A regional medical courier service carries blood, samples and medicines between hospitals, laboratories and clinics. The roads are slow, and few of the sites have more than a small flat pad. It needs a battery-powered fixed-wing delivery drone that takes off and lands vertically by itself. The service's own workshop will build and repair the fleet, about 40 aircraft a year, and drive them between sites in vans. One member of hospital staff loads the drone without tools.

The payload travels in the insulated box that the hospitals already use: 284 × 196 × 150 mm, 0.6 kg empty, lifted by a handle on top. Changing from a full to an empty box must not need ballast. Docks are already ordered. They charge a 43.2 V pack through a 30 mm magnetic contact that faces down from the belly.

The drone stands outdoors in summer sun and flies in rain. Authorities ask for remote identification, a traffic transponder and an independent radio stop that cuts all motors while the flight computer stays on.

| Need | Target or limit |
|---|---|
| Payload in the box | 3 kg |
| Range with payload | 80 km at 90 to 100 km/h |
| Span | 2.4 m |
| Mass ready to fly, with empty box | 17.1 kg at most |
| Supply | 43.2 V nominal |
| Electrical power in loaded hover | 4 kW |
| Hover at each end of a flight | up to 90 s |
| Lift available on a nearly empty battery | 1.4 times what hover asks, at every lifting point |
| Load factor in flight | 4 g |
| Sink speed at touch-down, flat pad | 0.7 m/s |
| Largest package in the van | 1.1 × 1.7 m in plan, taken apart with hand tools |
| Weather | rain and full sun |
| Volume | 40 a year |

## Design

## What the flight asks

The targets allow 20.1 kg at take-off. My mass estimate is higher: wing 5.2, elevons 0.3, pod 1.7, booms with legs and fins 2.5, lift drives 1.7, pusher 0.7, battery 5.5, avionics 0.8 and box 0.6 make 19.0 kg. I therefore size everything for 22.0 kg, or 216 N. At 4 g the wing lifts 863 N.

## Separate lift and cruise drives

Tilting two lift rotors for cruise would save the 0.7 kg pusher. But a propeller that hovers well has a fine pitch. At 6.5 inches (165 mm) and 6,970 rpm its pitch speed is 19.2 m/s, and cruise is 25 to 27.8 m/s, so it would give no useful thrust. I use four fixed 20 × 6.5 inch lift propellers and one 16 × 12 inch pusher.

Ideal hover power varies inversely with diameter: 18 inch propellers would take 4.3 kW, over the 4 kW allowed, and 20 inch ones take about 3.9 kW. The front discs end 53 mm ahead of the wing at the booms, and the rear ones pass 28 mm behind it.

## No tail, and a spar that avoids the box

A tailplane between the booms would lie in the wash of the rear rotors, whose discs cover all but the middle 300 mm. The wing is therefore swept and tailless, with a reflexed section and two elevons. Its area is about 1.03 m² with the tips, which gives a lift coefficient of 0.55 at 25 m/s.

The box is loaded from above at x 430, and the centre of gravity is estimated at x 435. Adding 3 kg moves it by under 1 mm. The battery sits in the nose to bring the balance forward; the estimated stability margin is 7%.

A straight spar through the thick part of the swept wing would cross the hatch. One aluminium 6061 tube, 31.75 × 1.4 mm, is bent into a V and passes ahead of the box. At 4 g, 371 N acts 0.46 m outboard of the ribs beside the bay. That is 171 N m, less about 60 N m for the inertia of wing and boom. On a section modulus of 970 mm³, 111 N m gives 114 MPa, against a yield of about 276 MPa.

The V turns part of the bending into twist: 111 × sin 26.6° = 50 N m. A milled fitting on each leg passes it to the bay rib.

The outer panels come off at y 455. Each has a 28.575 × 0.9 mm tube that slides into the main spar, a pin 236 mm behind it against twist, and one M6 lock. The outer tube carries 226 N on a 0.32 m lever, or 72 N m. On 525 mm³ that is 138 MPa.

## Skins that grow in the sun

A laminated sandwich would be lighter, but every skin would occupy a mould through its cure. Thermoformed ASA suits 40 sets a year and quick spares. The wing is split into upper and lower skins so that each leaves its tool. At 1.2 mm they weigh about 1.9 m² × 1.28 kg/m² = 2.4 kg, which is a large part of the 5.5 kg of wing and elevons.

ASA grows about 72 millionths per kelvin more than aluminium. Over the 335 mm between bay rib and end rib, 40 K makes 1 mm. So ribs, webs and stringers are laser-cut from 2.5 mm ASA and grow with the skins. Each tubular spar is bonded in one rib a side and slides in the others.

The pod's frames are 3 mm laser-cut birch plywood, tabbed together. Nose, tail cone, tips, fins and nacelles curve both ways and are printed in resin without tools. Behind fins and nacelles, aluminium carries the loads.

## Rotors, motors and booms

With rotors at x -22 and 1,065, each front one holds 216 × 630 / 1,087 / 2 = 63 N and each rear one 45 N. A front disc of 0.203 m² needs about 700 W ideally, or 1,000 W at a propeller efficiency of 0.7. At 5,700 rpm this is 1.67 N m, against the motor's rated 1.7. At 6,970 rpm thrust grows to 94 N and torque to 2.5 N m, exactly the motor's peak.

The rotors lean 4° outward. In hover a front one adds 63 × sin 4° × 0.457 m = 2.0 N m of yaw, in the same sense as its 1.7 N m reaction.

The booms are 28.575 × 1.2 mm tube. Full thrust, 449 mm from the front bolt, bends them by 42 N m. Where the bolt hole takes both outer fibres, the tube alone sees about 105 MPa, and at the 15 mm cable holes between the bolts, which have no collar, about 110 MPa. A hole can multiply that nearly threefold, which 6061 would not bear, so the tube is 7075, which yields at about 500 MPa. Collars bridge the bolt holes, and sleeves stop the bolts from crushing the tube.

## Pusher and elevons

The range budget below leaves 19.2 N of thrust. At 27.8 m/s and a propeller efficiency of 0.7, the pusher motor gives 760 W. At 8,000 rpm that is 0.9 N m, against 1.2 rated.

An elevon has 0.045 m² and a mean chord of 92 mm. With a hinge-moment coefficient of 0.3 at full throw, 27.8 m/s asks 0.6 N m. The servo gives 1 N m through a 1:1 link. Three hinges on one wire carry each elevon, and the wire's hook is trapped when the panel is on.

## Landing on springs and fins

Standing, the front legs carry 80% of the weight, 86 N each. Their springs are preloaded to 100 N and reach 240 N after 16 mm, so the drone stands firm. Two legs absorb 2 × 170 N × 0.016 m = 5.4 J; 17.6 kg at 0.7 m/s brings 4.3 J. This holds while the rotors still carry the weight; without them, gravity adds 2.8 J over the stroke. The fins serve as rear legs. A bent aluminium spar in each takes the load to the boom, and the EPDM feet are the only cushion there.

## Power, leads and water

The 24 Ah pack stores 43.2 × 24 = 1,037 Wh. Hover draws about 90 A through a 300 A solid-state switch. The arming plug and the independent radio stop each open this switch; a second bus keeps the autopilot alive. Remote identification and transponder sit in the nose.

Leads run through the ribs and inside the boom tubes, with one keyed plug for each boom and outer panel. A chin scoop cools pack, power board and pusher controller. Each lift controller uses its motor seat as a heat sink: 43 W for 90 s warms seat, controller, collar and motor base, about 170 g of aluminium, by 25 K. Foam seals, a gutter round the pod and drains deal with rain.

## Building and opening it

The centre wing is built on its spar, wired, then closed. The pod hangs from it on four M5 bolts, each boom on two M6. Panels follow, and propellers come last. In service the hatch has a hand latch and the box a strap. With the box out, a gate folds down and the pack slides aft and lifts out.

## Check against the brief

- **Payload, box, ballast:** met; 3 kg in the given box, 5 mm ahead of the estimated centre of gravity. Latch and strap need no tools.
- **Range:** to be tested, and doubtful. After 10% reserve, two 90 s hovers and avionics, about 710 Wh remain. At 60% drive efficiency, 80 km allows 19.2 N of drag, a lift-to-drag ratio of 11.3. If flights show more drag, the service must choose between shorter routes and a pack of the same size and mass with denser cells that still carry the hover current. A larger pack has no room in its box, and each extra kilogram adds 7% to hover power.
- **Cruise speed:** to be tested with the range.
- **Span:** met, 2.40 m.
- **Mass:** missed, 19.0 kg against 17.1. Formed skins and printed fairings are the price of simple tooling. The 2.4 kg of skins can't give up 1.9 kg alone, so I ask the service: does it accept 19.0 kg, or pay for moulds and a lighter airframe? Where such an airframe would save 1.9 kg has still to be worked out, and the model doesn't have it.
- **Supply and dock contact:** met, 43.2 V and 30 mm.
- **Hover power:** to be tested, and doubtful. With 18 inch propellers it would be about 4.3 kW; the excess mass causes it. At the same efficiencies, 20 inch ones take 4.3 × 18 / 20 = 3.9 kW. The 0.1 kW in hand rests on guessed efficiencies, and 11% more torque heats the windings 23% more, so a thrust stand must confirm it. The front tips, at x 232, pass 18 mm ahead of the legs' fairings at x 250; that gap must be checked under landing loads. The rear tips pass about 20 mm from the pusher's, and that gap must be checked under flight loads.
- **90 s hover:** to be tested; the front motors' 1.67 N m is barely within their rating of 1.7, and motors and controllers carry 11% more current than with 18 inch propellers.
- **Lift reserve:** to be tested; 94 / 63 = 1.5 expected at the front.
- **4 g:** to be tested. The spars have margin, but the bay rib has only 13 mm between two openings, where a single layer would see an estimated 24 MPa. A second 2.5 mm layer of ASA, cemented round the openings, halves that to 12 MPa. ASA softens in the sun, so the wing must be load-tested hot.
- **Touch-down:** to be tested. The front springs suffice only while the rotors still carry the weight, and the fins have only their rubber feet, so the blow on their spars must be worked out before a drop test. The springs have no damper and throw the drone up again, so the flight computer must go on carrying it, and cut the lift only at a contact of 0.4 m/s or less: 1.4 + 2.8 = 4.2 J, within the springs' 5.4 J. This rule has still to be programmed.
- **Van:** met; 0.94 × 1.60 m with panels off and blades fore and aft. A hex key undoes the one M6 screw that locks each panel.
- **Rain and sun:** to be tested.
- **Radio stop, identification, transponder:** fitted; the stop is to be tested.
- **Volume:** to be tested in the workshop; the processes suit 40 sets a year.

One more trade-off: an upright pusher blade clears the ground by only 217 − 203 = 14 mm, and by about 10 mm with the front springs fully in, so pads must be flat. A turning blade that strikes can throw splinters, so the flight computer must keep the pusher stopped below 2 m, by the range finder in the belly; the model has no such control yet.

design.py (build123d, millimetres) builds the pieces and their assembly, and ends with product, the parts list, where each made piece names the folder of its shop programs. Its other words: bodies: what moves as one, the first standing still; joins: how the copies of a body hold; joints: a tree, each at 0 in the pose drawn; stops: copies that meet at the end of a range; loops: pins that close a linkage; springs: their two ends; cables: drawn only; order: each copy with the way it comes from, and how far; show: about six seconds of the product at work; carries: the load of its use; yearly: how many are made in a year; spec: the ratings, loads, sizes and flows of such a product; drives: what moves each axis; tools: tool points with their payload; balances: it walks, flies, swims or balances. Part 1 of 5:

FILE: design.py
"""VTOL fixed-wing delivery drone: a swept flying wing with four lift rotors, a pusher and two elevons.

x runs aft, y to starboard, z up from the ground. Skins, shells and frames are built on these aircraft datums.
"""
import math
from bisect import bisect
from functools import cache

from build123d import *


# ---------------------------------------------------------------- stock and fits
SKIN = 1.2
POD_WALL = 1.5
FAIRING_WALL = 1.2
PLY = 3
RIB_T = 2.5
GLUE = 0.08  # bond line
SLIP = 0.4  # play where cut, formed or printed pieces slide together
SEAM = 0.8  # gap round covers and between shells
BAR = 15.875  # 5/8 inch bar

# ---------------------------------------------------------------- wing (the inside of its skins)
LE_X, LE_Z, LE_SWEEP, LE_RISE = 91, 316, 26, 2.2  # leading edge, carried on to the centre line
TE_X, TE_Z, TE_SWEEP, TE_RISE = 679, 256, 13.4, 3.8  # trailing edge
THICK_ROOT, THICK_FALL = 10.7, 2  # per cent of the chord, and its fall in a metre of span
NOSE_TRIM = 1.35  # the skins are cut upright this far from their seam at the leading edge
# Camber line: its scale, and where it dips under the chord. Outboard of the pod its reflex gives a Cm0 of +0.035, which trims the loaded aircraft
# with the elevons 0.5 degrees up at 25 m/s, and 7 degrees up at 18 m/s.
ROOT_CAMBER, WING_CAMBER, CAMBER_BLEND = (0.1, 0.85), (0.22, 0.55), 240
NOSE_BLEND = (25, -14, 70, -22, 95)  # apex radius; shift in x and its width; shift in z and its width
TAIL_BLEND = (40, 40, 85, 25, 62)
HUMP, HUMP_HALF = 23, 235  # the fuselage's back above the wing
CURL_Y, CURL = 850, (34, 1, 2, 4)  # from here the edges curve into the tip: LE x, LE z, TE x, TE z
PANEL_Y, TIP_Y = 455, 1060  # the outer panels come off at PANEL_Y; the tip is a piece of its own
# Tip sections: leading edge, trailing edge, roll.
TIP = (((684, 1100, 366), (947, 1100, 344), 16), ((738, 1139, 382), (961, 1139, 365), 32),
       ((798, 1170, 405), (975, 1169, 392), 48), ((866, 1191, 435), (989, 1188, 422), 62),
       ((941, 1200, 464), (999, 1197, 454), 70), ((994, 1200, 473), (1007, 1200, 473), 72))
TIP_PLUG = 5
TIP_HOLLOW_END, TIP_WALL_GAIN = 4.3, 0.6  # the hollow ends so many sections out, and draws in by this where the skin curls most
TIP_LENS = ((640, 1092), (674, 1076), (731, 1121), (712, 1150))
TIP_LED_Z = 366

# Spars: telescoping tubes. Each is bonded in one rib a side
SPAR_X, SPAR_Z, SPAR_SWEEP, SPAR_RISE = 186, 310, 0.5, 0.041  # apex, and slopes against y
SPAR_D, SPAR_WALL, SPAR_BEND, SPAR_END = 31.75, 1.4, 200, 464
FITTING_FLANGE, FITTING_BOSS = (96, 3), (51, 16)  # length and height of the main spar's fitting on each bay rib
FITTING_W, FITTING_NOSE, FITTING_BORE = 39, 21.5, 32  # its nose stands this far ahead of the spar's axis
TUBE_D, TUBE_WALL, BOOM_WALL = 28.575, 0.9, 1.2  # outer spars and booms
OUTER_SPAR, SPAR_LEAD_IN, SPAR_PLAY = (330, 790), 0.4, 0.12
BLADE_IN, BLADE_OUT, BLADE_MID, BLADE_END, BLADE_T = 80, 249, 18, 14, 3.04  # a blade carries the spar on through the last two ribs
PIN_D, PIN_X, PIN_Z, PIN_SPAN = 7.938, 650, 297, (432, 506)  # incidence pin at PANEL_Y
PLUG_D, PLUG_X, PLUG_Z = 16, 578, 307  # wing connector at PANEL_Y
BAY_RIB_Y, MID_RIB_Y, END_RIB_Y = 117.5, 255, 452.5
ROOT_RIB_Y, HINGE_RIB_Y, SERVO_RIB_Y, SPAR_RIB_Y, TIP_RIB_Y = 457.5, 498, 680, 850, 1005
RIB_RIM = 6
STRINGER_AT, STRINGER_H = (0.36, 0.515), 8
TAPE_REACH, TAPE_T, TAPE_SPAN = 10, 0.4, (70, 1050)  # glass tape laps the skins' seam inside the leading edge
POWER_WAY, SIGNAL_WAY = 0.45, 0.57  # cable ways through the ribs, in chords
BAY_WAY_D, WINDOW_R = 30, 4  # the bay rib's power way, and the corners of the receiver's window beside it
BAY_DOUBLER = ((296, 282), (444, 271), (444, 324), (296, 338))  # x and z of the corners of a second layer round these two
WEB_X = 631.5  # rear spar of the centre wing
LOCK_X, LOCK_Y, LOCK_Z = 450, 429, 330  # wing lock: top of its block
LOCK_CUP_D, LOCK_CUP_H, LOCK_CUP_FLOOR = 30, 15, 6
LOCK_SEAL = (40, 29, 2.5)  # outside, bore and thickness
# Drains in the lower skins, at the lowest corner of each bay that rain can reach.
WING_DRAIN_D, CENTRE_DRAINS, PANEL_DRAIN = 5, ((625, 123), (625, 261), (625, 419), (690, 416)), (703, 463)
LOCK_BLOCK, LOCK_DOWELS, DOWEL_HOLE = (22.225, 12.7), 14, 3.1  # dowels of 3, bonded
TONGUE_W, TONGUE_T, TONGUE_END = 24, 3.04, 512
SHELF_X, SHELF_Z, RECEIVER, RECEIVER_Y = 348, 304, (50, 50, 16), 146  # satellite receivers

# Deck
HATCH_FRONT, HATCH_REAR, HATCH_HALF, HATCH_R = 282, 585, 105, 14
HATCH_BOW = (8, 17)  # front and rear edge bulge by this
HATCH_TAB_X, HATCH_TAB_R = 273, 10
HATCH_SPINE, SPINE_Z, BOW_X, BOW_H = (300, 592), 304, (320, 430, 540), (30, 10)  # z of the spine's lower edge; a bow's depth in the middle and at its ends
LID_FRAME, LID_PLAY, TONGUE_HALF = (3, 7), 1, 22  # width and depth of the frames under hatch and cover
COVER_X, COVER_L, COVER_W, COVER_R = 665, 100, 122, 38
COVER_SCREW_X, COVER_SCREW_Y, COVER_BOSS, COVER_LUG, COVER_BUSH = (644, 682), 46, (9, 8), 2.5, (5, 6)
THUMB_HEAD, COVER_SCREW_L, GATE_SCREW_L = {3: (12, 2.5), 4: (16, 3.5)}, 8, 10  # knurled screws, DIN 653
LEDGE, RIM_HALF = 5, 115
RIM_TAPE, GASKET_T, GASKET_W = 2.1, 3, 3  # the rim hangs this far under the skin, so that a shut lid squeezes its gasket by 30%
LATCH_X, LATCH_D, LATCH_FLANGE = 289, 14, 18
BAY = ((114, 20), (168, 82), (182, 108), (260, 108), (300, 114), (560, 114), (612, 108), (690, 66), (706, 40))
LUG_SCREWS, LUG_THREAD = (9, 19), 9  # from the faces where hanger and lug meet
POD_BOLT_X, POD_BOLT_Y, POD_BOLT_Z = (192, 599), 99, (297, 265)  # z: where hanger and lug meet
HANGER_W, HANGER_H, LUG_L, LUG_H, LUG_REACH = 25.4, 25, 28, 25.4, 21.5
YOKE, YOKE_HALF, BACKING, BOLT_HOLE = 12.7, 106, (24, 18, 1.52), 12

# ---------------------------------------------------------------- elevons
ELEVON_IN, ELEVON_OUT = (694, 503), (838, 1000)  # hinge line in plan
HINGE_DEPTH, HINGE_GAP, END_GAP, ELEVON_LEAN, ELEVON_THROW = 3.9, 2, 3, 24, 22
HINGE_AT, HINGE_L, HINGE_LEAF, HINGE_SET = (45, 215, 470), 28, 10.5, 1.8
HINGE_WIRE, HINGE_BORE, HINGE_HOOK, HINGE_HOOK_R, WIRE_SLOT = 1.5, 1.56, 8, 2.5, 3  # one pin for an elevon's three hinges
LEAF_T, LEAF_SCREWS, LEAF_SCREW_DROP, NUT_PLATE = 1.3, 16, 7.2, (23, 6, 3.04)
SERVO_AT, SERVO_AHEAD, SERVO_DROP, HORN_R, HORN_T = 275, 90, -6, 24, 3.04
SERVO_L, SERVO_T, SERVO_H, SERVO_NOSE, SERVO_PITCH = 35, 15, 32, 8, 3.5
SERVO_LUGS, SERVO_LUG_T = ((-31, -20), (12, -20)), 2.6
SERVO_BAY = (-4, -16, 68, 62)  # cover: centre and size, across and along the hinge
SERVO_SCREWS = ((-33, -42), (25, -42), (-33, 10), (25, 10))
SERVO_COVER_AT = 10  # its flat inside, below the servo's axis; this leaves 1.8 of wall at its front corner
LINK_SIDE = 5

# ---------------------------------------------------------------- pod
# Rows: x, half width, bottom, top, height of the widest line, fullness above and below it.
POD = ((-46, 16, 186, 218, 202, 2, 2), (-30, 29, 177, 230, 202, 2, 2), (0, 48, 166, 250, 204, 2, 2.1),
       (45, 69, 153, 275, 210, 2, 2.2), (90, 88, 141, 298, 217, 2.2, 2.4), (150, 108, 127, 323, 229, 3, 2.6),
       (220, 126, 114, 340, 240, 3.4, 2.8), (300, 138, 104, 350, 245, 3.3, 2.85), (400, 144, 97, 350, 246, 3.1, 2.85),
       (500, 143, 97, 337, 246, 3, 2.8), (580, 132, 108, 322, 245, 2.6, 2.7), (650, 112, 127, 305, 243, 2.3, 2.5),
       (720, 83, 152, 285, 240, 2, 2.2), (790, 53, 172, 262, 227, 2, 2.1), (872, 33, 184, 250, 217, 2, 2))
NOSE_X, NOSE_Z, TAIL_X = -46, 202, 872
NOSE_JOINT, SHOULDER_JOINT, TAIL_JOINT = 252, 390, 712  # the shell is parted to suit printer and tool
SHOULDER_WALL, FLANGE_W, FLANGE_X = 2.4, 10, (215, 585)
APEX_FLANGE = ((80, 90), (124, 90), (124, 42), (110, 20))  # in plan; it ties the front shoulder's two sides together under the wing's apex
POD_SEAM_Z = 238
POD_SEAM = ((79, 310), (83, 294), (92, 280), (106, 269), (130, 258), (170, 249), (212, 242), (NOSE_JOINT + 10, POD_SEAM_Z))
SPIGOT, TAIL_NOTCH = 8, 74
# A gutter runs round inside the seam, and the shoulders' foot squeezes a foam strip in it from 6 to 4.2.
SEAL_T, SEAL_W, SEAL_SQUEEZE, FOOT_W, FOOT_T = 6, 6.5, 1.8, 7.4, 2
GUTTER_W, GUTTER_T, UPSTAND_T, UPSTAND_H, GUTTER_JOINT = 9.6, 3, 1.2, 6, 480  # widths from the pod's outside, heights from the seam
DOOR_X, DOOR_Z, DOOR_L, DOOR_H, DOOR_R, DOOR_MAGNETS = 206, 205, 72, 54, 10, (182, 230)
DOOR_NOTCH, DOOR_LEDGE, DOOR_GASKET_W, MAGNET_D, MAGNET_T = (13, 5), 4.5, 2.5, 8, 3  # 26 N of magnets against 8 N of gasket
ARMING_X, MASTER_X, DOOR_SWITCH = 197, 215, (30, 16, 20)  # behind the door
CAMERA_D = 22
PITOT_X, PITOT_Y, PITOT_Z, PITOT_D, PITOT_L = 111, 102, 147, 6, 93
PITOT_TAIL, MAST_PIN, HOSE_D, HOSE_PITCH = 12, (11, 9), 2.4, 4.4
BARB_L, BARBS = 5, ((-1.3, -0.7), (1.3, -0.7), (0, 1.5))  # y and z of total pressure, static pressure and heater on the probe's tail
DUCT_D, DUCT_WALL, DUCT_R, DUCT_X, DUCT_Y, DUCT_Z = 5.6, 1.4, 9, 137, (96, 85), 170  # one duct takes all three up the mast
SCOOP_X, SCOOP_WINDOW, SCOOP_W, SCOOP_Z, BAFFLE = (150, 246), (170, 226), 70, 111, (240, 90, 132)  # under the chin; baffle: x, width, top
MAST = ((143, 102, 112, 128, 4), (152, 101, 116, 142, 7), (165, 97, 123, 151, 8), (178, 91, 124, 155, 9), (196, 80, 122, 158, 9))  # z, y, x from and to, thickness
FRAME_X, SLOT_Z = (126.5, 276.5, 576), (149, 137, 136)  # frames and their cable slots
FRAME_TOP, FRAME_HALF, NOSE_FRAME_TOP = 264, 109, 246
BATTERY, BATTERY_X, BATTERY_Z, FLOOR_HALF = (150, 144, 112), 203, 166, 60
SIDE_PLATE_Y, SIDE_PLATE_Z = BATTERY[1] / 2 + SLIP + PLY / 2, (180, 240)  # they guide the pack to its socket
KEEPER_Y, KEEPER_W, KEEPER_PLAY = 45, 30, 0.5
PACK_PLUG, PACK_PLUG_Z, PACK_SOCKET = (44, 14, 12), 182, (52, 22, 29)
PACK_LEAD_IN, PLUG_LEAD_IN, SOCKET_LEAD_IN = 4, 1.5, 2  # chamfers: plug and socket find each other from 3.5 off
SOCKET_FLANGE, SOCKET_SCREW_Y = (76, 26, 3), 32
POLE_D, POLE_Y, POLE_BACK = 8, 13, 23  # the socket's two main pins, and their crimp barrels behind its flange
GATE_T, GATE_HALF, GATE_BAR, GATE_TOP, GATE_RUNNER = 5, 102, 18, 287, (50, 72)
GATE_Z, GATE_SCREW_Y, GATE_HINGE_Y, INSERT_D = 224, 88, 72, 6
STRAP_X, BOX_STRAP_X, STRAP_W, STRAP_T = 256, 426, 20, 1.2
BOX, BOX_X, BOX_Z = (284, 196, 150), 430, 146  # fills the bay of 8 litres
RAIL_T, BAY_FLOOR, BAY_FLOOR_X, FLOOR_SCREWS = 1.6, (295, 196, PLY), 426.5, (280, 184)
RAIL_PAST = 2  # the rails stand this far out of the front frame
FORMER_X, TRAY, TRAY_X, TRAY_Z = (322, 520), (244, 110), 412, 114
BOARD, BOARD_X, BOARD_HOLES, BOARD_T, BOARD_R, BOARD_LIFT = (120, 96), 356, (110, 86), 1.6, 3, 6
# Screw terminals (plus, minus) and plugs on the board's starboard half
DRIVE_TERMINALS, PACK_TERMINAL, PUSHER_TERMINAL, CHARGE_PAD = ((-53, 7.5), (-53, 21), (-39.5, 27.5)), (36, 6), (52, 8), (36, 24)
LIFT_TERMINALS, TERMINAL_Y, TERMINAL_PITCH, TERMINAL_H = (-30, 6), 41, 22, 7  # a signal plug stands between each pair
WING_PLUG, PILOT_PLUG, MASTER_PLUG, PLUG_H = (36, 42), (54, 27), (45, -34), 4.5
PILOT, PILOT_X, PILOT_HOLES, PILOT_EARS, DAMPER_H = (78, 58, 19), 477, (64, 72), (6, 9), 12
RANGER_X, RANGER, CHARGER_X, CHARGER_D = 400, (36, 20), 465, 30
DRAIN_X, DRAIN_D, LIMBER_R = 434, 6, 4

# ---------------------------------------------------------------- pusher
PUSHER_Z, FIREWALL_X, FIREWALL_D, FIREWALL_T = 217, 815, 60, 4.76
FIREWALL_PCD, PUSHER_PCD, PHASE_HOLE, PHASE_DROP = 51, 30, 11, 26.5
TAIL_WEB_Y, TAIL_WEB_Z, TAIL_TABS, TAIL_TAB_L = (80, 29), (158, 199, 235), (172, 221), 20  # y at frame and motor; z of both lower corners and the top
PUSHER_ESC_Z, SPREADER = 182, (140, 48, 3.04)
PUSHER_D, PUSHER_L, PUSHER_ANGLE = 60, 63, 39
SPINNER = ((33, 0), (31, 12), (25, 26), (16, 37), (10, 41))  # radius, height
PUSHER_HUB = 18
# Blades: radius, leading and trailing edge, pitch, thickness, droop.
PUSHER_BLADE = ((24, 5, -5, 30, 6, 0), (42, 7, -7, 35, 6, 0), (65, 13, -12, 36, 5, 0), (100, 16, -14, 26, 4, 0),
                (140, 15, -13, 19, 3, 0), (175, 11, -11, 15, 2.2, 0), (195, 3, -10, 14, 1.6, 0), (203, -5, -9, 13, 1, 0))

# ---------------------------------------------------------------- booms
BOOM_Y, BOOM_Z, CANT = 400, 235, 4
FRONT_ROTOR_X, REAR_ROTOR_X = -22, 1065
ROTOR_ANGLES = (47, -54, 123, 55)  # front right, front left, rear right, rear left
COLLAR_L, COLLAR_FLAT, COLLAR_R, COLLAR_BORE, MOTOR_COLLAR_W, LEG_BOSS = 24, 16.5, 17, 28.7, 35, 36
CROSS_PIN, CROSS_HOLE = (4, 35), 4.1  # clocks each motor collar
MOTOR_COLLAR_X, COLLAR_SCREWS = -49, (14, 27)  # from the rotor's axis
SEAT_T, SEAT_END = 4.76, 43
POST_X, POST_TOP, POST_D = (427, 613), (304, 286.5), 14.287  # boom bolts, and the underside of their hardpoints
CRUSH_D, CRUSH_HOLE, WASHER_T = 9.525, 9.6, 1.6
HARDPOINT, HARDPOINT_DOWELS = (28, 19.05, 19.05), 18
BOOM_CABLE_X, BOOM_CABLE_D = (490, 524), 15
BOOM_PLUG, BOOM_PLUG_Z = (48, 16), (272, 294, 323)  # z of the pylon's shelf, and of the socket's mouth and top
FRONT_SLEEVE = ((62, 24.5), (170, 27), (275, 30.5), (335, 31))  # x, radius
REAR_SLEEVE = ((669, 29.5), (985, 26))
PYLON_X, PYLON_W = (338, 667), 36
LEG_X, LEG_D, LEG_WALL, LEG_END, CUFF_Z, FOOT_D, FOOT_H = 260, 14.287, 1.5, 45, 163, 22, 28
PLUNGER_D, PLUNGER_WALL, PLUNGER_L, LEG_STROKE, LEG_PIN_Z, LEG_SLOT = 11.112, 2, 120, 16, 60, 3.175
SPRING_D, SPRING_WIRE, SPRING_COILS, SPRING_FREE = 10.6, 2, 30, 102  # 8.5 N/mm: 100 N at rest and 240 N at the stop
# Nacelles, about the rotor's axis and the boom's, motor upward; rows as for the pod.
FRONT_NACELLE = ((-84, 24.5, -24.5, 24.5, 0, 2, 2), (-60, 28, -24, 28.5, 3, 2.5, 2), (-30, 33.5, -22, 30, 6, 2.7, 2.1),
                 (0, 36, -19, 30, 8, 2.7, 2.2), (30, 32, -14, 29, 8, 2.5, 2.2), (55, 22, -9, 22, 7, 2.2, 2),
                 (70, 12, -4, 14, 5, 2, 2), (78, 4, 1, 8, 4.5, 2, 2))
REAR_NACELLE = ((-80, 26, -26, 26, 0, 2, 2), (-60, 28.5, -26, 28.5, 2, 2.5, 2), (-30, 35, -25, 30, 7, 2.8, 2.2),
                (0, 37.5, -23, 30, 9, 2.9, 2.3), (30, 34, -18, 29, 10, 2.7, 2.2), (55, 24, -9, 27, 11, 2.4, 2),
                (74, 12, 0, 22, 11, 2, 2))
NACELLE_SPLIT, MOTOR_GAP = 5, 2  # slope of the seam in degrees
COWL_SCREW_X, COWL_SCREW_Y = (MOTOR_COLLAR_X, 38), 14
COVER_SCREWS = [(x, y) for x in COWL_SCREW_X for y in (-COWL_SCREW_Y, COWL_SCREW_Y)]
FRONT_LENS, REAR_LENS = (-8, -7, 68, 11), (12, -6, 76, 8)  # x, z, length, height
TAIL_LIGHT_D = 17
FIN = ((237, 977, 1131, 22), (57, 1041, 1159, 16))  # z, leading edge, trailing edge, thickness
FIN_FOOT = ((57, 1041, 1159, 16), (32, 1053, 1162, 15), (13, 1069, 1164, 13), (0, 1092, 1165, 11))
FIN_BLEND = ((186, 1000, 1120, 15), (198, 995, 1124, 22), (208, 991, 1126, 30), (218, 987, 1126, 42))  # into the nacelle; rows as for the fin
FIN_BLEND_RISE = 7
FIN_SPAR_D, FIN_SPAR_WALL, FIN_SPAR_Z, FIN_SPAR_RAKE, FIN_SPAR_BEND = 12.7, 1.2, (250.5, 204, 64), 22, 55  # z of top, knee and end
FIN_TENON = ((57, 1049, 1128, 9), (16, 1079, 1126, 7))
FIN_DRAIN_X, FIN_DRAIN_D = (1094, 1112), 3.5  # the rear one runs on through the foot
MOTOR_BASE_T = 5.5
MOTOR_D, MOTOR_H, MOTOR_PCD, PROP_SCREWS, PROP_HUB = 60, 30, 25, 12, 18
ESC, ESC_X, ESC_HOLES = (54, 28, 13), 3, ((-31, -9), (31, 9))
LIFT_BLADE = ((20, 7, -7, 0, 7, 0), (36, 8, -9, 14, 6, 0), (56, 10, -25, 20, 5, 0), (78, 11, -32, 17, 4.2, 0),
              (112, 11, -24, 13, 3.4, 0), (170, 10, -16, 9, 2.6, 0), (230, 9, -11, 7, 2, 0), (247, 8, -10, 6, 1.8, 1),
              (254, -2, -14, 6, 1.8, 8))


# ================================================================ lofted shapes
BASE = (Align.CENTER, Align.CENTER, Align.MIN)
TOP = (Align.CENTER, Align.CENTER, Align.MAX)
SIDES = (1, -1)  # right, left


def tan(degrees):
    return math.tan(math.radians(degrees))


def steps(a, b, count):
    return [a + (b - a) * k / count for k in range(count + 1)]


@cache
def slopes(rows):
    rates = [[(q - p) / (b[0] - a[0]) for p, q in zip(a[1:], b[1:])] for a, b in zip(rows, rows[1:])]
    return [rates[0], *([2 * p * q / (p + q) if p * q > 0 else 0 for p, q in zip(a, b)] for a, b in zip(rates, rates[1:])), rates[-1]]


def read(rows, v):
    """The row at v, on smooth curves that pass through the rows and never overshoot them."""
    k = min(max(bisect([r[0] for r in rows], v) - 1, 0), len(rows) - 2)
    h = rows[k + 1][0] - rows[k][0]
    t = (v - rows[k][0]) / h
    return [(1 + 2 * t) * (1 - t) ** 2 * a + t * (1 - t) ** 2 * h * p + t * t * (3 - 2 * t) * b + t * t * (t - 1) * h * q
            for a, b, p, q in zip(rows[k][1:], rows[k + 1][1:], *slopes(rows)[k:k + 2])]


def curve(point, a=0.0, b=1.0, count=20):
    """A spline along point(s), from s = a to b."""
    e = (b - a) / count / 100
    ways = [(point(s + e) - point(s - e)) * 50 for s in (a, b)]
    return Edge.make_spline([point(s) for s in steps(a, b, count)], ways, parameters=list(range(count + 1)), scale=False)


def closed(*edges):
    """The edges in turn, with a line across each gap."""
    ring = []
    for edge, after in zip(edges, edges[1:] + edges[:1]):
        ring += [edge] + ([Edge.make_line(edge @ 1, after @ 0)] if (edge @ 1 - after @ 0).length > 1e-4 else [])
    return Wire(ring)


def wing_edges(y):
    """Leading edge x, z and trailing edge x, z at span y."""
    def line(x, z, sweep, rise, blend):
        radius, dx, wx, dz, wz = blend
        run = math.hypot(y, radius)
        return x + run * tan(sweep) + dx * math.exp(-(y / wx) ** 2), z + run * tan(rise) + dz * math.exp(-(y / wz) ** 2)
    curl = max(0.0, (abs(y) - CURL_Y) / (TIP_Y - CURL_Y)) ** 3
    straight = line(LE_X, LE_Z, LE_SWEEP, LE_RISE, NOSE_BLEND) + line(TE_X, TE_Z, TE_SWEEP, TE_RISE, TAIL_BLEND)
    return [v + c * curl for v, c in zip(straight, CURL)]


def airfoil(s):
    """Place along the chord (in chords) and half thickness (0 to 1); s is 0 at the nose and 1 at the tail."""
    root = math.sqrt(2) * math.sin(s * math.pi / 4)
    u = root * root
    return u, 2.8 * root * (1 - u) * (1 - 0.23 * u)


def camber(y, u):
    """Height of the camber line over the chord, in chords."""
    root, wing = (scale * u * (1 - u) * (dip - u) for scale, dip in (ROOT_CAMBER, WING_CAMBER))
    return wing + (root - wing) * math.exp(-(y / CAMBER_BLEND) ** 4)


def half_thickness(y, chord):
    return chord * (THICK_ROOT - THICK_FALL * abs(y) / 1000) / 200


def mould(y, side, s):
    """x, z on the inside of the upper (side 1) or lower (-1) skin."""
    x0, z0, x1, z1 = wing_edges(y)
    u, half = airfoil(s)
    half *= half_thickness(y, x1 - x0)
    if side > 0:  # the apex runs into the pod's nose, and the back rises towards the tail cone
        half *= 1 - 0.75 * math.exp(-(y / 60) ** 2 - u / 0.05)
        half += HUMP * u ** 1.7 * (1 - u) / 0.17 * math.exp(-(y / (0.6 * HUMP_HALF)) ** 2)
    return x0 + u * (x1 - x0), z0 + u * (z1 - z0) + camber(y, u) * (x1 - x0) + side * (half + GLUE / 2)


def wing_point(y, side, s, lift=0.0):
    """A point that stands off the mould by lift; the trailing edge is cut upright."""
    e = 1e-4
    (x, z), (xs, zs), (xy, zy) = mould(y, side, s), mould(y, side, s + e), mould(y + e, side, s)
    run = math.hypot(xs - x, zs - z)
    tx, tz = (xs - x) / run, (zs - z) / run
    nx, nz = -side * tz, side * tx
    lift *= math.hypot(1, ((xy - x) * nx + (zy - z) * nz) / e)
    back = -lift * nx / tx * s ** 6 if s > 0.1 else 0
    return Vector(x + lift * nx + back * tx, y, z + lift * nz + back * tz)


def wing_s(x, y):
    x0, _, x1, _ = wing_edges(y)
    return math.acos(1 - min(max((x - x0) / (x1 - x0), 0), 1)) * 2 / math.pi


def wing_z(x, y, side, lift=0.0):
    """Height of a skin over x, y."""
    z = lambda a, b: mould(b, side, wing_s(a, b))[1]
    return z(x, y) + side * lift * math.hypot(1, (z(x + 0.01, y) - z(x, y)) * 100, (z(x, y + 0.01) - z(x, y)) * 100)


def under_deck(x, y):
    """The plane that touches the upper skin's bond line from below."""
    z = lambda a, b: wing_z(a, b, 1, -GLUE)
    up = Vector(z(x - 0.5, y) - z(x + 0.5, y), z(x, y - 0.5) - z(x, y + 0.5), 1)
    return Plane((x, y, z(x, y)), x_dir=(1, 0, -up.X), z_dir=up)


def wing_line(y, side, lift, a=0.0, b=1.0):
    return curve(lambda s: wing_point(y, side, s, lift), a, b)


def stations(y0, y1):
    return steps(y0, y1, max(4, round((y1 - y0) / (22 if y0 < 200 else 40))))


@cache
def skin(y0, y1, side, inner=0.0, outer=SKIN, a=0.0, b=1.0):
    """A skin between two spans, from s = a to b."""
    def section(y):
        inside = wing_line(y, side, inner, a, b)
        if a:
            return closed(inside, wing_line(y, side, outer, b, a))
        s, level = 0.01, (inside @ 0).Z
        for _ in range(30):
            s *= NOSE_TRIM / abs(wing_point(y, side, s, outer).Z - level)
        outside = wing_line(y, side, outer, b, s)
        return closed(inside, outside, Edge.make_line(outside @ 1, ((outside @ 1).X, y, level)))
    return Solid.make_loft([section(y) for y in stations(y0, y1)])


@cache
def above_lower_skin(y0, y1, lift):
    """All that lies over the lower skin."""
    def section(y):
        under = wing_line(y, -1, lift)
        return closed(under, Edge.make_line(((under @ 1).X, y, 420), ((under @ 0).X, y, 420)))
    return Solid.make_loft([section(y) for y in stations(y0, y1)])


def web_outline(plane, start, end, thick=RIB_T, count=24):
    """Face of a flat web that fits between the skins; the plane's y points up."""
    def edge(side):
        def point(a):
            heights = []
            for w in (-thick / 2, thick / 2):
                v = 0.0
                for _ in range(8):
                    p = plane.from_local_coords((a, v, w))
                    v += (wing_z(p.X, p.Y, side, -GLUE) - p.Z) / plane.y_dir.Z
                heights.append(v)
            return a, side * min(side * v for v in heights)
        return [point(start + (end - start) * (0.3 * t + 0.7 * t * t)) for t in steps(0, 1, count)]
    return Face(closed(Edge.make_spline(edge(-1)), Edge.make_spline(edge(1)[::-1])))


def hull_point(rows, x, turn, inset=0.0):
    """A point on the hull's section at x, inset from its outside; turn 0 is the keel."""
    def on(x, turn):
        half, bottom, top, mid, above, below = read(rows, x)
        c, s = math.sin(turn), -math.cos(turn)
        n, high = (above, top - mid) if s > 0 else (below, mid - bottom)
        r = (abs(c) ** n + abs(s) ** n) ** (-1 / n)
        return half * r * c, mid + high * r * s
    e = 1e-4
    (y, z), (y0, z0), (y1, z1), (yx, zx) = on(x, turn), on(x, turn - e), on(x, turn + e), on(x + e, turn)
    run = math.hypot(y1 - y0, z1 - z0)
    ny, nz = (z1 - z0) / run, (y0 - y1) / run
    inset *= math.hypot(1, ((yx - y) * ny + (zx - z) * nz) / e)
    return Vector(x, y - inset * ny, z - inset * nz)


def hull_section(rows, x, inset=0.0, count=32):
    points = [hull_point(rows, x, t, inset) for t in steps(0, 2 * math.pi, count)[:-1]]
    return Wire([Edge.make_spline(points, periodic=True, parameters=list(range(count + 1)))])


@cache
def hull(rows, x0, x1, inset=0.0, straight=None):
    """A smooth body through rows, between two stations; or a spigot with the section that it has at x = straight."""
    if straight:
        return Solid.extrude(Face(hull_section(rows, straight, inset)).translate((x0 - straight, 0, 0)), (x1 - x0, 0, 0))
    step = 16 if rows is POD else 8
    return Solid.make_loft([hull_section(rows, x, inset) for x in steps(x0, x1, max(2, round((x1 - x0) / step)))])


@cache
def hull_shell(rows, *runs):
    """A hollow hull, from its wall's half section: runs (x from, x to, inset) in turn, with a flat step between each two.
    If the last run doesn't end where the first begins, both ends are shut by a flat floor."""
    faces, rims = [], []
    for a, b, inset, *straight in runs:
        parts = hull(rows, min(a, b), max(a, b), inset, *straight).faces()
        ends = parts.filter_by(GeomType.PLANE).sort_by(Axis.X, reverse=a > b)
        faces += parts.filter_by(GeomType.PLANE, reverse=True)
        rims.append([(inset, end.outer_wire()) for end in ends])
    steps_between = [(run[1], after[0]) for run, after in zip(rims, rims[1:])]
    if runs[-1][1] == runs[0][0]:
        steps_between.append((rims[-1][1], rims[0][0]))
    else:
        faces += [Face(rims[0][0][1]), Face(rims[-1][1][1])]
    for step in steps_between:
        (_, outer), (_, inner) = sorted(step, key=lambda rim: rim[0])
        faces.append(Face(outer, [inner]))
    return Solid(Shell(faces)).fix()


def pod_wall(x0, x1, wall=POD_WALL):
    return hull_shell(POD, (x0, x1, 0.0), (x1, x0, wall))


def pod_floor(x):
    return read(POD, x)[1]


def foil(z, x0, x1, thick, y=0.0):
    """A streamlined section, level at height z, with a blunt trailing edge."""
    def point(s):
        u, half = airfoil(abs(s))
        return Vector(x0 + u * (x1 - x0), y + math.copysign(half * (thick / 2 - 0.3) + u, s), z)
    return closed(Edge.make_spline([point(s) for s in steps(-1, 1, 24)], parameters=list(range(25))))


def blade(rows):
    """A propeller blade along x that turns anticlockwise and blows down."""
    def section(r, lead, trail, pitch, thick, droop):
        way = Vector(0, math.cos(math.radians(pitch)), math.sin(math.radians(pitch)))
        centre, up = Vector(r, 0, -droop) + way * ((lead + trail) / 2), Vector(1, 0, 0).cross(way)
        points = [centre + way * (c * (lead - trail) / 2) + up * (s * (1 + 0.3 * c) * thick / 2) for c, s in circle_of(2, 12, 180)]
        return Wire([Edge.make_spline(points, periodic=True, parameters=list(range(13)))])
    radii = [r for a, b in zip(rows, rows[1:]) for r in steps(a[0], b[0], max(2, round((b[0] - a[0]) / 10)))[:-1]] + [rows[-1][0]]
    return Solid.make_loft([section(r, *read(rows, r)) for r in radii])


def prism(face, height=600):
    """The flat outline, drawn straight through everything."""
    face = face.faces()[0]
    way = face.normal_at() * height
    return Solid.extrude(face.translate(-way), way * 2)


def drill(d, *places, depth=None, plane=Plane.XY):
    """Holes in the piece being built: through, or from the plane down to depth."""
    for place in places:
        start = plane.from_local_coords((*place, 0)[:3]) + plane.z_dir * (0 if depth else 500)
        add(Solid.make_cylinder(d / 2, depth or 1000, Plane(start, z_dir=-plane.z_dir)), mode=Mode.SUBTRACT)


def corners(length, width, x=0.0):
    return [(x + i * length / 2, j * width / 2) for i in (-1, 1) for j in (-1, 1)]


def circle_of(d, count=4, start=45):
    return [(d / 2 * math.cos(a), d / 2 * math.sin(a)) for a in (math.radians(start + 360 * k / count) for k in range(count))]


def mirrored(make):
    with BuildPart() as piece:
        add(make())
        mirror(about=Plane.XZ, mode=Mode.REPLACE)
    return piece.part


def flipped(v):
    return Vector(v.X, -v.Y, v.Z)


def pair(plane, flat=False):
    """Right and left place of a piece that is symmetric about its XZ plane, or (flat) its XY plane."""
    left = Plane(flipped(plane.origin), x_dir=flipped(plane.x_dir), z_dir=flipped(plane.z_dir) * (-1 if flat else 1))
    return [plane.location, left.location]


def across(y, x=0.0):
    """Upright plane at span y: its x runs aft, its y up."""
    return Plane((x, y, 0), x_dir=(1, 0, 0), z_dir=(0, -1, 0))


def station(x):
    """Upright plane at x: its x runs to starboard, its y up."""
    return Plane((x, 0, 0), x_dir=(0, 1, 0), z_dir=(1, 0, 0))


# ================================================================ datums worked out from the sizes
SPAR_WAY = Vector(SPAR_SWEEP, 1, SPAR_RISE)  # the outer panel slides on along this


def on_spar(y):
    return Vector(SPAR_X, 0, SPAR_Z) + SPAR_WAY * y


def along_spar(x, z, y):
    """On the line parallel to the spar that crosses the panel joint at x, z."""
    return Vector(x, PANEL_Y, z) + SPAR_WAY * (y - PANEL_Y)


def spar_plane(point):
    return Plane(point, x_dir=(1, -SPAR_SWEEP, 0), z_dir=SPAR_WAY)


def rib_hole(y, u):
    """Centre and radius of a rib's lightening hole at u chords."""
    x0, _, x1, _ = wing_edges(y)
    x = x0 + u * (x1 - x0)
    top, bottom = wing_z(x, y, 1), wing_z(x, y, -1)
    return Vector(x, y, (top + bottom) / 2), min(22, math.floor((top - bottom) / 2 - RIB_RIM))


HINGE_ENDS = [Vector(x, y, wing_z(x, y, 1, SKIN) - HINGE_DEPTH) for x, y in (ELEVON_IN, ELEVON_OUT)]
HINGE_WAY = (HINGE_ENDS[1] - HINGE_ENDS[0]).normalized()
AFT = HINGE_WAY.cross(Vector(0, 0, 1)).normalized()
DOWN = HINGE_WAY.cross(AFT)
SPAR_BACK = AFT.rotate(Axis((0, 0, 0), HINGE_WAY), -ELEVON_LEAN)


def on_hinge(along, aft=0.0, down=0.0):
    return HINGE_ENDS[0] + HINGE_WAY * along + AFT * aft + DOWN * down


def hinge_along(y):
    return (y - ELEVON_IN[1]) / HINGE_WAY.Y


def hinge_x(y, aft=0.0):
    """x of a line parallel to the hinge, in plan."""
    return ELEVON_IN[0] + (y - ELEVON_IN[1]) * HINGE_WAY.X / HINGE_WAY.Y + aft / AFT.X


HINGE_WEB = Plane(on_hinge(0, -HINGE_SET - RIB_T / 2), x_dir=HINGE_WAY, z_dir=AFT)
ELEVON_SPAR = Plane(on_hinge(0) + SPAR_BACK * (HINGE_SET + RIB_T / 2), x_dir=HINGE_WAY, z_dir=SPAR_BACK)
HORN = Plane(on_hinge(SERVO_AT), x_dir=AFT, z_dir=-HINGE_WAY)
SERVO = Plane(on_hinge(SERVO_AT, -SERVO_AHEAD, SERVO_DROP), x_dir=AFT + DOWN * tan(SERVO_PITCH), z_dir=HINGE_WAY)
SERVO_FLOOR = Plane(SERVO.origin, x_dir=SERVO.x_dir, z_dir=-SERVO.y_dir)  # y along the hinge
LINK_ENDS = [p + DOWN * HORN_R + HINGE_WAY * LINK_SIDE for p in (SERVO.origin, HORN.origin)]
SPAR_BLADE = Plane(on_spar(OUTER_SPAR[1]), x_dir=SPAR_WAY, z_dir=(1, -SPAR_SWEEP, 0))
SPAR_FITTING = Plane(on_spar(BAY_RIB_Y + RIB_T / 2), x_dir=(SPAR_SWEEP, 0, SPAR_RISE), z_dir=(0, 1, 0))
BOOM_RIB_Y = [BOOM_Y + k * (HARDPOINT[1] + RIB_T) / 2 for k in (-1, 1)]
BOOM_PLUG_X = sum(BOOM_CABLE_X) / 2
HARDPOINT_PINS = [(x + s * HARDPOINT_DOWELS / 2, top + HARDPOINT[2] / 2) for x, top in zip(POST_X, POST_TOP) for s in SIDES]
LOCK_PINS = [(LOCK_X + s * LOCK_DOWELS / 2, LOCK_Z - LOCK_BLOCK[1] / 2) for s in SIDES]
LEAF_HOLES = [(a + s * LEAF_SCREWS / 2, -LEAF_SCREW_DROP) for a in HINGE_AT for s in SIDES]
# Stringers: chords, first and last rib
STRINGERS = ((STRINGER_AT[0], BAY_RIB_Y, BOOM_RIB_Y[0]), (STRINGER_AT[1], BAY_RIB_Y, BOOM_RIB_Y[0]),
             (STRINGER_AT[0], HINGE_RIB_Y, TIP_RIB_Y), (STRINGER_AT[1], HINGE_RIB_Y, SERVO_RIB_Y))
TAIL_RUN = Vector(FIREWALL_X - PLY - FRAME_X[2] - PLY / 2, TAIL_WEB_Y[1] - TAIL_WEB_Y[0], 0)
TAIL_WEB = Plane((FRAME_X[2] + PLY / 2, TAIL_WEB_Y[0], 0), x_dir=TAIL_RUN, z_dir=TAIL_RUN.cross(Vector(0, 0, 1)))
TAIL_SKEW = -TAIL_RUN.Y / TAIL_RUN.X * PLY / 2  # how far a web drifts sideways in half a frame's thickness
FIN_KNEE = Vector(REAR_ROTOR_X + MOTOR_COLLAR_X, 0, FIN_SPAR_Z[1])
FIN_WAY = Vector(tan(FIN_SPAR_RAKE), 0, -1)
SEAT_TOP = COLLAR_FLAT + SEAT_T
BOOM_ENDS = (FRONT_ROTOR_X - MOTOR_COLLAR_X - COLLAR_L / 2, REAR_ROTOR_X + MOTOR_COLLAR_X + COLLAR_L / 2)
LATCH_SEAT = under_deck(LATCH_X, 0)
RIM_UNDER = -RIM_TAPE - SKIN
LOCK_SEAT = under_deck(LOCK_X, LOCK_Y)
COVER_STOPS = [under_deck(x, COVER_SCREW_Y).offset(-COVER_BOSS[1]) for x in COVER_SCREW_X]
BOARD_Z = TRAY_Z + PLY + BOARD_LIFT
PILOT_Z = TRAY_Z + PLY + DAMPER_H - PILOT_EARS[0]
PUSHER = Plane((FIREWALL_X + FIREWALL_T, 0, PUSHER_Z), x_dir=(0, 1, 0), z_dir=(1, 0, 0)).location
PUSHER_ROTOR = PUSHER * Rot(0, 0, -PUSHER_ANGLE)
ROTOR_AXES = [Location((x, s * BOOM_Y, BOOM_Z), (-s * CANT, 0, 0)) for x in (FRONT_ROTOR_X, REAR_ROTOR_X) for s in SIDES]
NACELLES = [axis * Rot(0, 180 if k < 2 else 0, 0) for k, axis in enumerate(ROTOR_AXES)]  # the front motors hang
MOTORS = [place * Pos(0, 0, SEAT_TOP) for place in NACELLES]
BELLS = [place * Rot(0, 0, 180 - a if k < 2 else a) for k, (place, a) in enumerate(zip(MOTORS, ROTOR_ANGLES))]
PROPS = [axis * Pos(0, 0, (-1 if k < 2 else 1) * (SEAT_TOP + MOTOR_H + PROP_HUB / 2)) * Rot(0, 0, a)
         for k, (axis, a) in enumerate(zip(ROTOR_AXES, ROTOR_ANGLES))]


# ================================================================ centre wing
CENTRE = (-PANEL_Y + SEAM / 2, PANEL_Y - SEAM / 2)
PANEL = (PANEL_Y + SEAM / 2, TIP_Y - GLUE)


def hatch_outline(grow=0.0, tab=True):
    with BuildSketch() as plan:
        with BuildLine():
            front = ThreePointArc((HATCH_FRONT, HATCH_HALF), (HATCH_FRONT - HATCH_BOW[0], 0), (HATCH_FRONT, -HATCH_HALF))
            rear = ThreePointArc((HATCH_REAR, -HATCH_HALF), (HATCH_REAR + HATCH_BOW[1], 0), (HATCH_REAR, HATCH_HALF))
            Line(front @ 1, rear @ 0)
            Line(rear @ 1, front @ 0)
        make_face()
        fillet(plan.vertices(), HATCH_R)
        if tab:
            with Locations((HATCH_TAB_X, 0)):
                Circle(HATCH_TAB_R)
            fillet([v for v in plan.vertices() if v.X < HATCH_FRONT and abs(v.Y) > 1 and abs(v.Y) < 2 * HATCH_TAB_R], 4)
        if grow:
            offset(amount=grow)
    return plan.sketch


def cover_outline(grow=0.0):
    with BuildSketch() as plan:
        with Locations((COVER_X, 0)):
            RectangleRounded(COVER_L + 2 * grow, COVER_W + 2 * grow, COVER_R + grow)
    return plan.sketch


def symmetric(points, radius):
    """A rounded outline from its starboard half."""
    with BuildSketch() as plan:
        Polygon(*[(x, -y) for x, y in points], *points[::-1], align=None)
        fillet(plan.vertices(), radius)
    return plan.sketch


POD_BOLTS = [(x, s * POD_BOLT_Y) for x in POD_BOLT_X for s in SIDES]


def make_centre_upper_skin():
    with BuildPart() as piece:
        add(skin(*CENTRE, 1))
        add([prism(hatch_outline(SEAM)), prism(cover_outline(SEAM))], mode=Mode.SUBTRACT)
        drill(BOLT_HOLE, *POD_BOLTS)
        drill(LOCK_CUP_D + 1, *[(LOCK_X, s * LOCK_Y) for s in SIDES])
    return piece.part


def make_centre_lower_skin():
    with BuildPart() as piece:
        add(skin(*CENTRE, -1))
        add(prism(symmetric(BAY, 10)), mode=Mode.SUBTRACT)
        drill(16, *[(x, s * BOOM_Y) for x in POST_X for s in SIDES])
        drill(WING_DRAIN_D, *[(x, s * y) for x, y in CENTRE_DRAINS for s in SIDES])
        with BuildSketch():  # the booms' plugs come up through here
            with Locations(*[(BOOM_PLUG_X, s * BOOM_Y) for s in SIDES]):
                RectangleRounded(BOOM_PLUG[0] + 4, BOOM_PLUG[1] + 2, 4)
        extrude(amount=400, mode=Mode.SUBTRACT)
    return piece.part


def deck_layer(bottom, top, plan, *openings):
    """A layer under the upper skin, with this outline."""
    with BuildPart() as piece:
        add(skin(-RIM_HALF - 17, RIM_HALF + 17, 1, bottom, top, 0.3))
        add(prism(plan), mode=Mode.INTERSECT)
        add([prism(opening) for opening in openings], mode=Mode.SUBTRACT)
    return piece.part


def rim_outline():
    return symmetric(((HATCH_FRONT - 30, 60), (HATCH_FRONT - 12, RIM_HALF), (HATCH_REAR + 2, RIM_HALF), (HATCH_REAR + 16, 78),
                      (COVER_X + 22, 72), (COVER_X + 43, 56), (COVER_X + COVER_L / 2 + 3, 30)), 12)


def make_deck_rim():
    """Taped under the upper skin: the ledge for the gaskets of hatch and cover."""
    return deck_layer(RIM_UNDER, -RIM_TAPE, rim_outline(), hatch_outline(-LEDGE, tab=False), cover_outline(-LEDGE))


def make_hatch():
    with BuildPart() as piece:
        add(skin(*CENTRE, 1))
        add(prism(hatch_outline()), mode=Mode.INTERSECT)
        drill(LATCH_D + 0.2, (LATCH_X, 0))
    return piece.part


def make_rear_cover():
    with BuildPart() as piece:
        add(skin(*CENTRE, 1))
        add(prism(cover_outline()), mode=Mode.INTERSECT)
    return piece.part


def make_hatch_tongue():
    """Hooks the hatch's rear edge under the rim."""
    edge = HATCH_REAR + HATCH_BOW[1] - LEDGE
    with BuildPart() as piece:
        add(skin(-TONGUE_HALF, TONGUE_HALF, 1, RIM_UNDER - 3.1, -GLUE, wing_s(edge - 20, 0), wing_s(edge + 8, 0)))
        add(skin(-44, 44, 1, RIM_UNDER - SLIP / 2, 1, wing_s(edge - 3, 0), wing_s(edge + 20, 0)), mode=Mode.SUBTRACT)
        add(spine_slot(), mode=Mode.SUBTRACT)
    return piece.part

def spine_slot():
    return Solid.make_box(HATCH_SPINE[1] - HATCH_SPINE[0] + 2 * GLUE, RIB_T + 2 * GLUE, 400).translate((HATCH_SPINE[0] - GLUE, -RIB_T / 2 - GLUE, 0))


FRAME_OUT, FRAME_IN = -LEDGE - LID_PLAY, -LEDGE - LID_PLAY - LID_FRAME[0]
BOW_HALF = HATCH_HALF + FRAME_IN - GLUE


def make_hatch_frame():
    """Bonded under the hatch: it presses the edges on the gasket, and ties the latch to the spine."""
    with BuildSketch() as opening:
        add(hatch_outline(FRAME_IN, tab=False))
        with Locations((LATCH_X, 0)):
            RectangleRounded(50, LATCH_FLANGE + 12, 4, mode=Mode.SUBTRACT)
        with Locations((HATCH_REAR + HATCH_BOW[1], 0)):
            Rectangle(40, 2 * (TONGUE_HALF + GLUE))
    with BuildPart() as piece:
        add(deck_layer(-LID_FRAME[1], -GLUE, hatch_outline(FRAME_OUT, tab=False), opening.sketch))
        add(spine_slot(), mode=Mode.SUBTRACT)
        with BuildSketch(LATCH_SEAT):  # a notch for the latch's flange, open to the front
            with Locations((-LATCH_FLANGE / 2, 0)):
                SlotCenterToCenter(LATCH_FLANGE, LATCH_FLANGE + SLIP)
        extrude(amount=2 * LID_FRAME[1], both=True, mode=Mode.SUBTRACT)
        with BuildSketch(LATCH_SEAT.offset(SLIP - LATCH_DROP)):  # the latch's cam swings here
            with Locations((-7, 0)):
                RectangleRounded(28, 38, 4)
        extrude(amount=-10, mode=Mode.SUBTRACT)
    return piece.part


def bow_depth(x):
    return min(BOW_H[0], math.floor(wing_z(x, 0, 1) - SPINE_Z))


def hatch_rib(plane, start, end, bottom, laps, upward):
    """Stiffens the hatch against its gasket and the suction over the wing."""
    def top(a):
        return min(wing_z(p.X, p.Y, 1, -GLUE) for p in (plane.from_local_coords((a, 0, w)) for w in (-RIB_T / 2, RIB_T / 2)))
    with BuildPart() as piece:
        with BuildSketch():
            add(Face(closed(bottom, Edge.make_spline([(a, top(a)) for a in steps(end, start, 24)]))))
            with Locations(*[(a, wing_z(x, 0, 1) - bow_depth(x) / 2 + (-SLIP if upward else SLIP) / 2) for a, x in laps]):
                Rectangle(RIB_T + 0.2, BOW_H[0], align=(Align.CENTER, Align.MIN if upward else Align.MAX), mode=Mode.SUBTRACT)
        extrude(amount=RIB_T / 2, both=True)
    return piece.part


def make_hatch_spine():
    return hatch_rib(across(0), *HATCH_SPINE, Edge.make_line(*[(x, SPINE_Z) for x in HATCH_SPINE]), [(x, x) for x in BOW_X], True)


def hatch_bow(k):
    x = BOW_X[k]
    end, middle = wing_z(x, BOW_HALF, 1) - BOW_H[1], wing_z(x, 0, 1) - bow_depth(x)
    return hatch_rib(station(x), -BOW_HALF, BOW_HALF, Edge.make_spline([(-BOW_HALF, end), (0, middle), (BOW_HALF, end)]), [(0, x)], False)


def make_front_hatch_bow():
    return hatch_bow(0)


def make_middle_hatch_bow():
    return hatch_bow(1)


def make_rear_hatch_bow():
    return hatch_bow(2)


def make_cover_frame():
    """Bonded under the rear cover. Four thumb screws, which a hand reaches through the hatch, draw its bosses down on the seats."""
    stops = [Plane(place) for stop in COVER_STOPS for place in pair(stop)]
    with BuildPart() as piece:
        add(deck_layer(-LID_FRAME[1], -GLUE, cover_outline(FRAME_OUT), cover_outline(FRAME_IN - 5)))
        for stop in stops:
            add(Solid.make_cylinder(COVER_BOSS[0] / 2, COVER_BOSS[1] - 0.5, stop))
            drill(COVER_BUSH[0] + 0.1, (0, 0), depth=COVER_BUSH[1] + 1, plane=stop.offset(COVER_BUSH[1]))
    return piece.part


@cache
def make_right_cover_seat():
    """Bonded under the deck rim."""
    x0, x1 = COVER_SCREW_X
    with BuildSketch() as plan:
        with Locations(((x0 + x1) / 2 - 2, COVER_SCREW_Y + 4)):
            RectangleRounded(x1 - x0 + 16, 32, 4)
    layer = lambda bottom, top, half: skin(COVER_SCREW_Y - half, COVER_SCREW_Y + half, 1, bottom, top, 0.7, 0.99)
    with BuildPart() as piece:
        add(layer(-COVER_BOSS[1] - COVER_LUG - 0.5, RIM_UNDER - GLUE, 28))
        add(prism(plan.sketch), mode=Mode.INTERSECT)
        add(layer(-LID_FRAME[1] - SLIP, 1, 34) & prism(cover_outline(-LEDGE)), mode=Mode.SUBTRACT)
        for stop in COVER_STOPS:
            drill(COVER_BOSS[0] + 2, (0, 0), depth=3, plane=stop.offset(3))
            drill(THUMB_HEAD[3][0] + 1, (0, 0), depth=5, plane=stop.offset(-COVER_LUG))
            drill(3.6, (0, 0), plane=stop)
    return piece.part


def make_left_cover_seat():
    return mirrored(make_right_cover_seat)


def make_latch_fin():
    with BuildPart() as piece:
        add(Solid.make_loft([foil(0, -22, 12, 9), foil(5, -12, 12, 6.5), foil(15, 1, 12, 4)]))
        with BuildSketch():
            Circle(2.1)
            with Locations((0, 2.6)):
                Rectangle(5, 2, mode=Mode.SUBTRACT)  # takes the flat of the latch's shaft
        extrude(amount=4.2, mode=Mode.SUBTRACT)
    return piece.part


def tube_hole(point, d):
    """The hole that a tube along the spar makes in a rib."""
    slope = math.hypot(SPAR_SWEEP, SPAR_RISE)
    ends = [Edge.make_ellipse(d / 2 * SPAR_WAY.length + 0.04, d / 2 + 0.04, start_angle=-90 * s, end_angle=180 - 90 * s)
            .translate((s * RIB_T / 2 * slope, 0)) for s in SIDES]
    return Location((point.X, point.Z), math.degrees(math.atan2(SPAR_RISE, SPAR_SWEEP))) * Face(closed(*ends))


def tail_of(y, height=4):
    """Where the room between the skins has closed to this height."""
    x = wing_edges(y)[2]
    while wing_z(x, y, 1) - wing_z(x, y, -1) < height:
        x -= 1
    return x


def lap_height(y):
    return round(rib_mid(WEB_X, y))


def rib_mid(x, y):
    return (wing_z(x, y, 1) + wing_z(x, y, -1)) / 2


def stringer_plane(k):
    """Upright plane of a stringer: its x runs outboard from the first rib, its y up. Also the stringer's length."""
    u, *spans = STRINGERS[k]
    a, b = (Vector(rib_hole(y, u)[0].X, y, 0) for y in spans)
    return Plane(a, x_dir=b - a, z_dir=(b - a).cross(Vector(0, 0, 1))), (b - a).length


def stringer_edge(k, side, along):
    """Height of the edge that is bonded to the skin."""
    faces = (stringer_plane(k)[0].from_local_coords((along, 0, w)) for w in (-RIB_T / 2, RIB_T / 2))
    return side * min(side * wing_z(p.X, p.Y, side, -GLUE) for p in faces)


def stringer(k, side):
    """Bonded to the skin, in notches of the ribs."""
    edge = [(a, stringer_edge(k, side, a)) for a in steps(0, stringer_plane(k)[1], 16)]
    with BuildPart() as piece:
        with BuildSketch():
            add(Face(closed(Edge.make_spline([(a, z - side * STRINGER_H) for a, z in edge]), Edge.make_spline(edge[::-1]))))
        extrude(amount=RIB_T / 2, both=True)
    return piece.part


def make_centre_front_upper_stringer():
    return stringer(0, 1)


def make_centre_front_lower_stringer():
    return stringer(0, -1)


def make_centre_rear_upper_stringer():
    return stringer(1, 1)


def make_centre_rear_lower_stringer():
    return stringer(1, -1)


def make_outer_front_upper_stringer():
    return stringer(2, 1)


def make_outer_front_lower_stringer():
    return stringer(2, -1)


def make_outer_rear_upper_stringer():
    return stringer(3, 1)


def make_outer_rear_lower_stringer():
    return stringer(3, -1)


def stringer_notches(y):
    for k in (k for k, (_, first, last) in enumerate(STRINGERS) if first <= y <= last):
        plane = stringer_plane(k)[0]
        along, width = (y - plane.origin.Y) / plane.x_dir.Y, RIB_T * (1 + plane.x_dir.X) / plane.x_dir.Y + 0.2
        for side in SIDES:
            with Locations((plane.from_local_coords((along, 0, 0)).X, stringer_edge(k, side, along) - side * 0.3)):
                Rectangle(width, 2 * STRINGER_H, mode=Mode.SUBTRACT)


def bay_openings():
    """The satellite receiver slides in from the payload bay; the boom's leads pass behind it."""
    with Locations((SHELF_X, SHELF_Z + (RIB_T + RECEIVER[2]) / 2 + 1.5)):
        RectangleRounded(RECEIVER[0] + 6, RECEIVER[2] + 4, WINDOW_R, mode=Mode.SUBTRACT)
    way, _ = rib_hole(BAY_RIB_Y, POWER_WAY)
    with Locations((way.X, way.Z)):
        Circle(BAY_WAY_D / 2, mode=Mode.SUBTRACT)


def rib(y, holes, spar=None, end=None, lap=False, tongue=0.0, pin=None, plug=False, blade=0.0, screws=(), dowels=(), window=False, wire=False):
    """A wing rib, with its lightening holes at these chords."""
    with BuildPart() as piece:
        with BuildSketch():
            add(web_outline(across(y), wing_edges(y + RIB_T / 2)[0] + TAPE_REACH + 1, end or tail_of(y)))
            stringer_notches(y)
            if window:
                bay_openings()
            for centre, radius in (rib_hole(y, u) for u in holes):
                with Locations((centre.X, centre.Z)):
                    Circle(radius, mode=Mode.SUBTRACT)
            if spar:
                add(tube_hole(on_spar(y), spar), mode=Mode.SUBTRACT)
            if pin:
                add(tube_hole(along_spar(PIN_X, PIN_Z, y), pin), mode=Mode.SUBTRACT)
            if plug:
                add(tube_hole(along_spar(PLUG_X, PLUG_Z, y), PLUG_D), mode=Mode.SUBTRACT)
            if lap:  # half lap for the rear spar
                with Locations((WEB_X, lap_height(y))):
                    Rectangle(RIB_T + 0.2, 40, align=(Align.CENTER, Align.MIN), mode=Mode.SUBTRACT)
            if tongue:
                with Locations((LOCK_X + (y - LOCK_Y) * SPAR_SWEEP, LOCK_Z - 0.1)):
                    Rectangle(TONGUE_W * math.hypot(1, SPAR_SWEEP) + 2, tongue, align=(Align.CENTER, Align.MIN), mode=Mode.SUBTRACT)
            if wire:  # a slot for the elevon's pin
                centre = on_hinge(hinge_along(y))
                with Locations((centre.X, centre.Z - HINGE_HOOK_R)):
                    RectangleRounded(WIRE_SLOT, 40, 1, align=(Align.CENTER, Align.MIN), mode=Mode.SUBTRACT)
            if blade:
                with Locations((on_spar(y).X, on_spar(y).Z)):
                    Rectangle(BLADE_T * math.hypot(1, SPAR_SWEEP) + RIB_T * SPAR_SWEEP + 0.2, blade + 0.2, mode=Mode.SUBTRACT)
        extrude(amount=RIB_T / 2, both=True)
        drill(4.5, *screws)
        drill(DOWEL_HOLE, *dowels)
    return piece.part


def make_bay_rib():
    hanger_screws = [(x, z + up) for x, z in zip(POD_BOLT_X, POD_BOLT_Z) for up in LUG_SCREWS]
    return rib(BAY_RIB_Y, (SIGNAL_WAY, 0.67), SPAR_D, screws=hanger_screws, window=True)


def make_bay_rib_doubler():
    """Cemented to the bay rib's inboard face, under the deck rim: only 13 mm of the rib is left between its two openings."""
    with BuildPart() as piece:
        with BuildSketch() as face:
            Polygon(*BAY_DOUBLER, align=None)
            fillet(face.vertices(), 6)
            bay_openings()
        extrude(amount=RIB_T / 2, both=True)
    return piece.part


def make_mid_rib():
    return rib(MID_RIB_Y, (0.09, POWER_WAY, SIGNAL_WAY, 0.67), SPAR_D + SPAR_PLAY, lap=True)


def make_inner_boom_rib():
    return rib(BOOM_RIB_Y[0], (0.1, POWER_WAY, SIGNAL_WAY), SPAR_D + SPAR_PLAY, lap=True, dowels=HARDPOINT_PINS)


def make_outer_boom_rib():
    return rib(BOOM_RIB_Y[1], (0.1, SIGNAL_WAY), SPAR_D + SPAR_PLAY, lap=True, dowels=HARDPOINT_PINS + LOCK_PINS)


def make_end_rib():
    return rib(END_RIB_Y, (0.1, POWER_WAY), SPAR_D + SPAR_PLAY, tongue=TONGUE_T + 2.5, pin=PIN_D + SLIP / 2, plug=True, dowels=LOCK_PINS)


def make_rear_spar():
    with BuildPart() as piece:
        with BuildSketch():
            add(web_outline(station(WEB_X), BAY_RIB_Y + RIB_T / 2, END_RIB_Y - RIB_T / 2))
            with Locations(*[(y, lap_height(y)) for y in (MID_RIB_Y, *BOOM_RIB_Y)]):
                Rectangle(RIB_T + 0.2, 40, align=(Align.CENTER, Align.MAX), mode=Mode.SUBTRACT)
        extrude(amount=RIB_T / 2, both=True)
    return piece.part


SPAR_ANGLE = 2 * math.degrees(math.atan(math.hypot(SPAR_SWEEP, SPAR_RISE)))
SPAR_LEG = SPAR_END * SPAR_WAY.length - SPAR_BEND * tan(SPAR_ANGLE / 2)


def make_main_spar():
    """One tube across the centre wing, bent at the apex."""
    way = SPAR_WAY.normalized()
    end, bend = on_spar(SPAR_END), on_spar(SPAR_END) - way * SPAR_LEG
    with BuildPart() as piece:
        with BuildLine() as path:
            Line(end, bend)
            TangentArc(bend, flipped(bend), tangent=-way)
            Line(flipped(bend), flipped(end))
        with BuildSketch(spar_plane(end)):
            Circle(SPAR_D / 2)
            Circle(SPAR_D / 2 - SPAR_WALL, mode=Mode.SUBTRACT)
        sweep(path=path.line)
    return piece.part
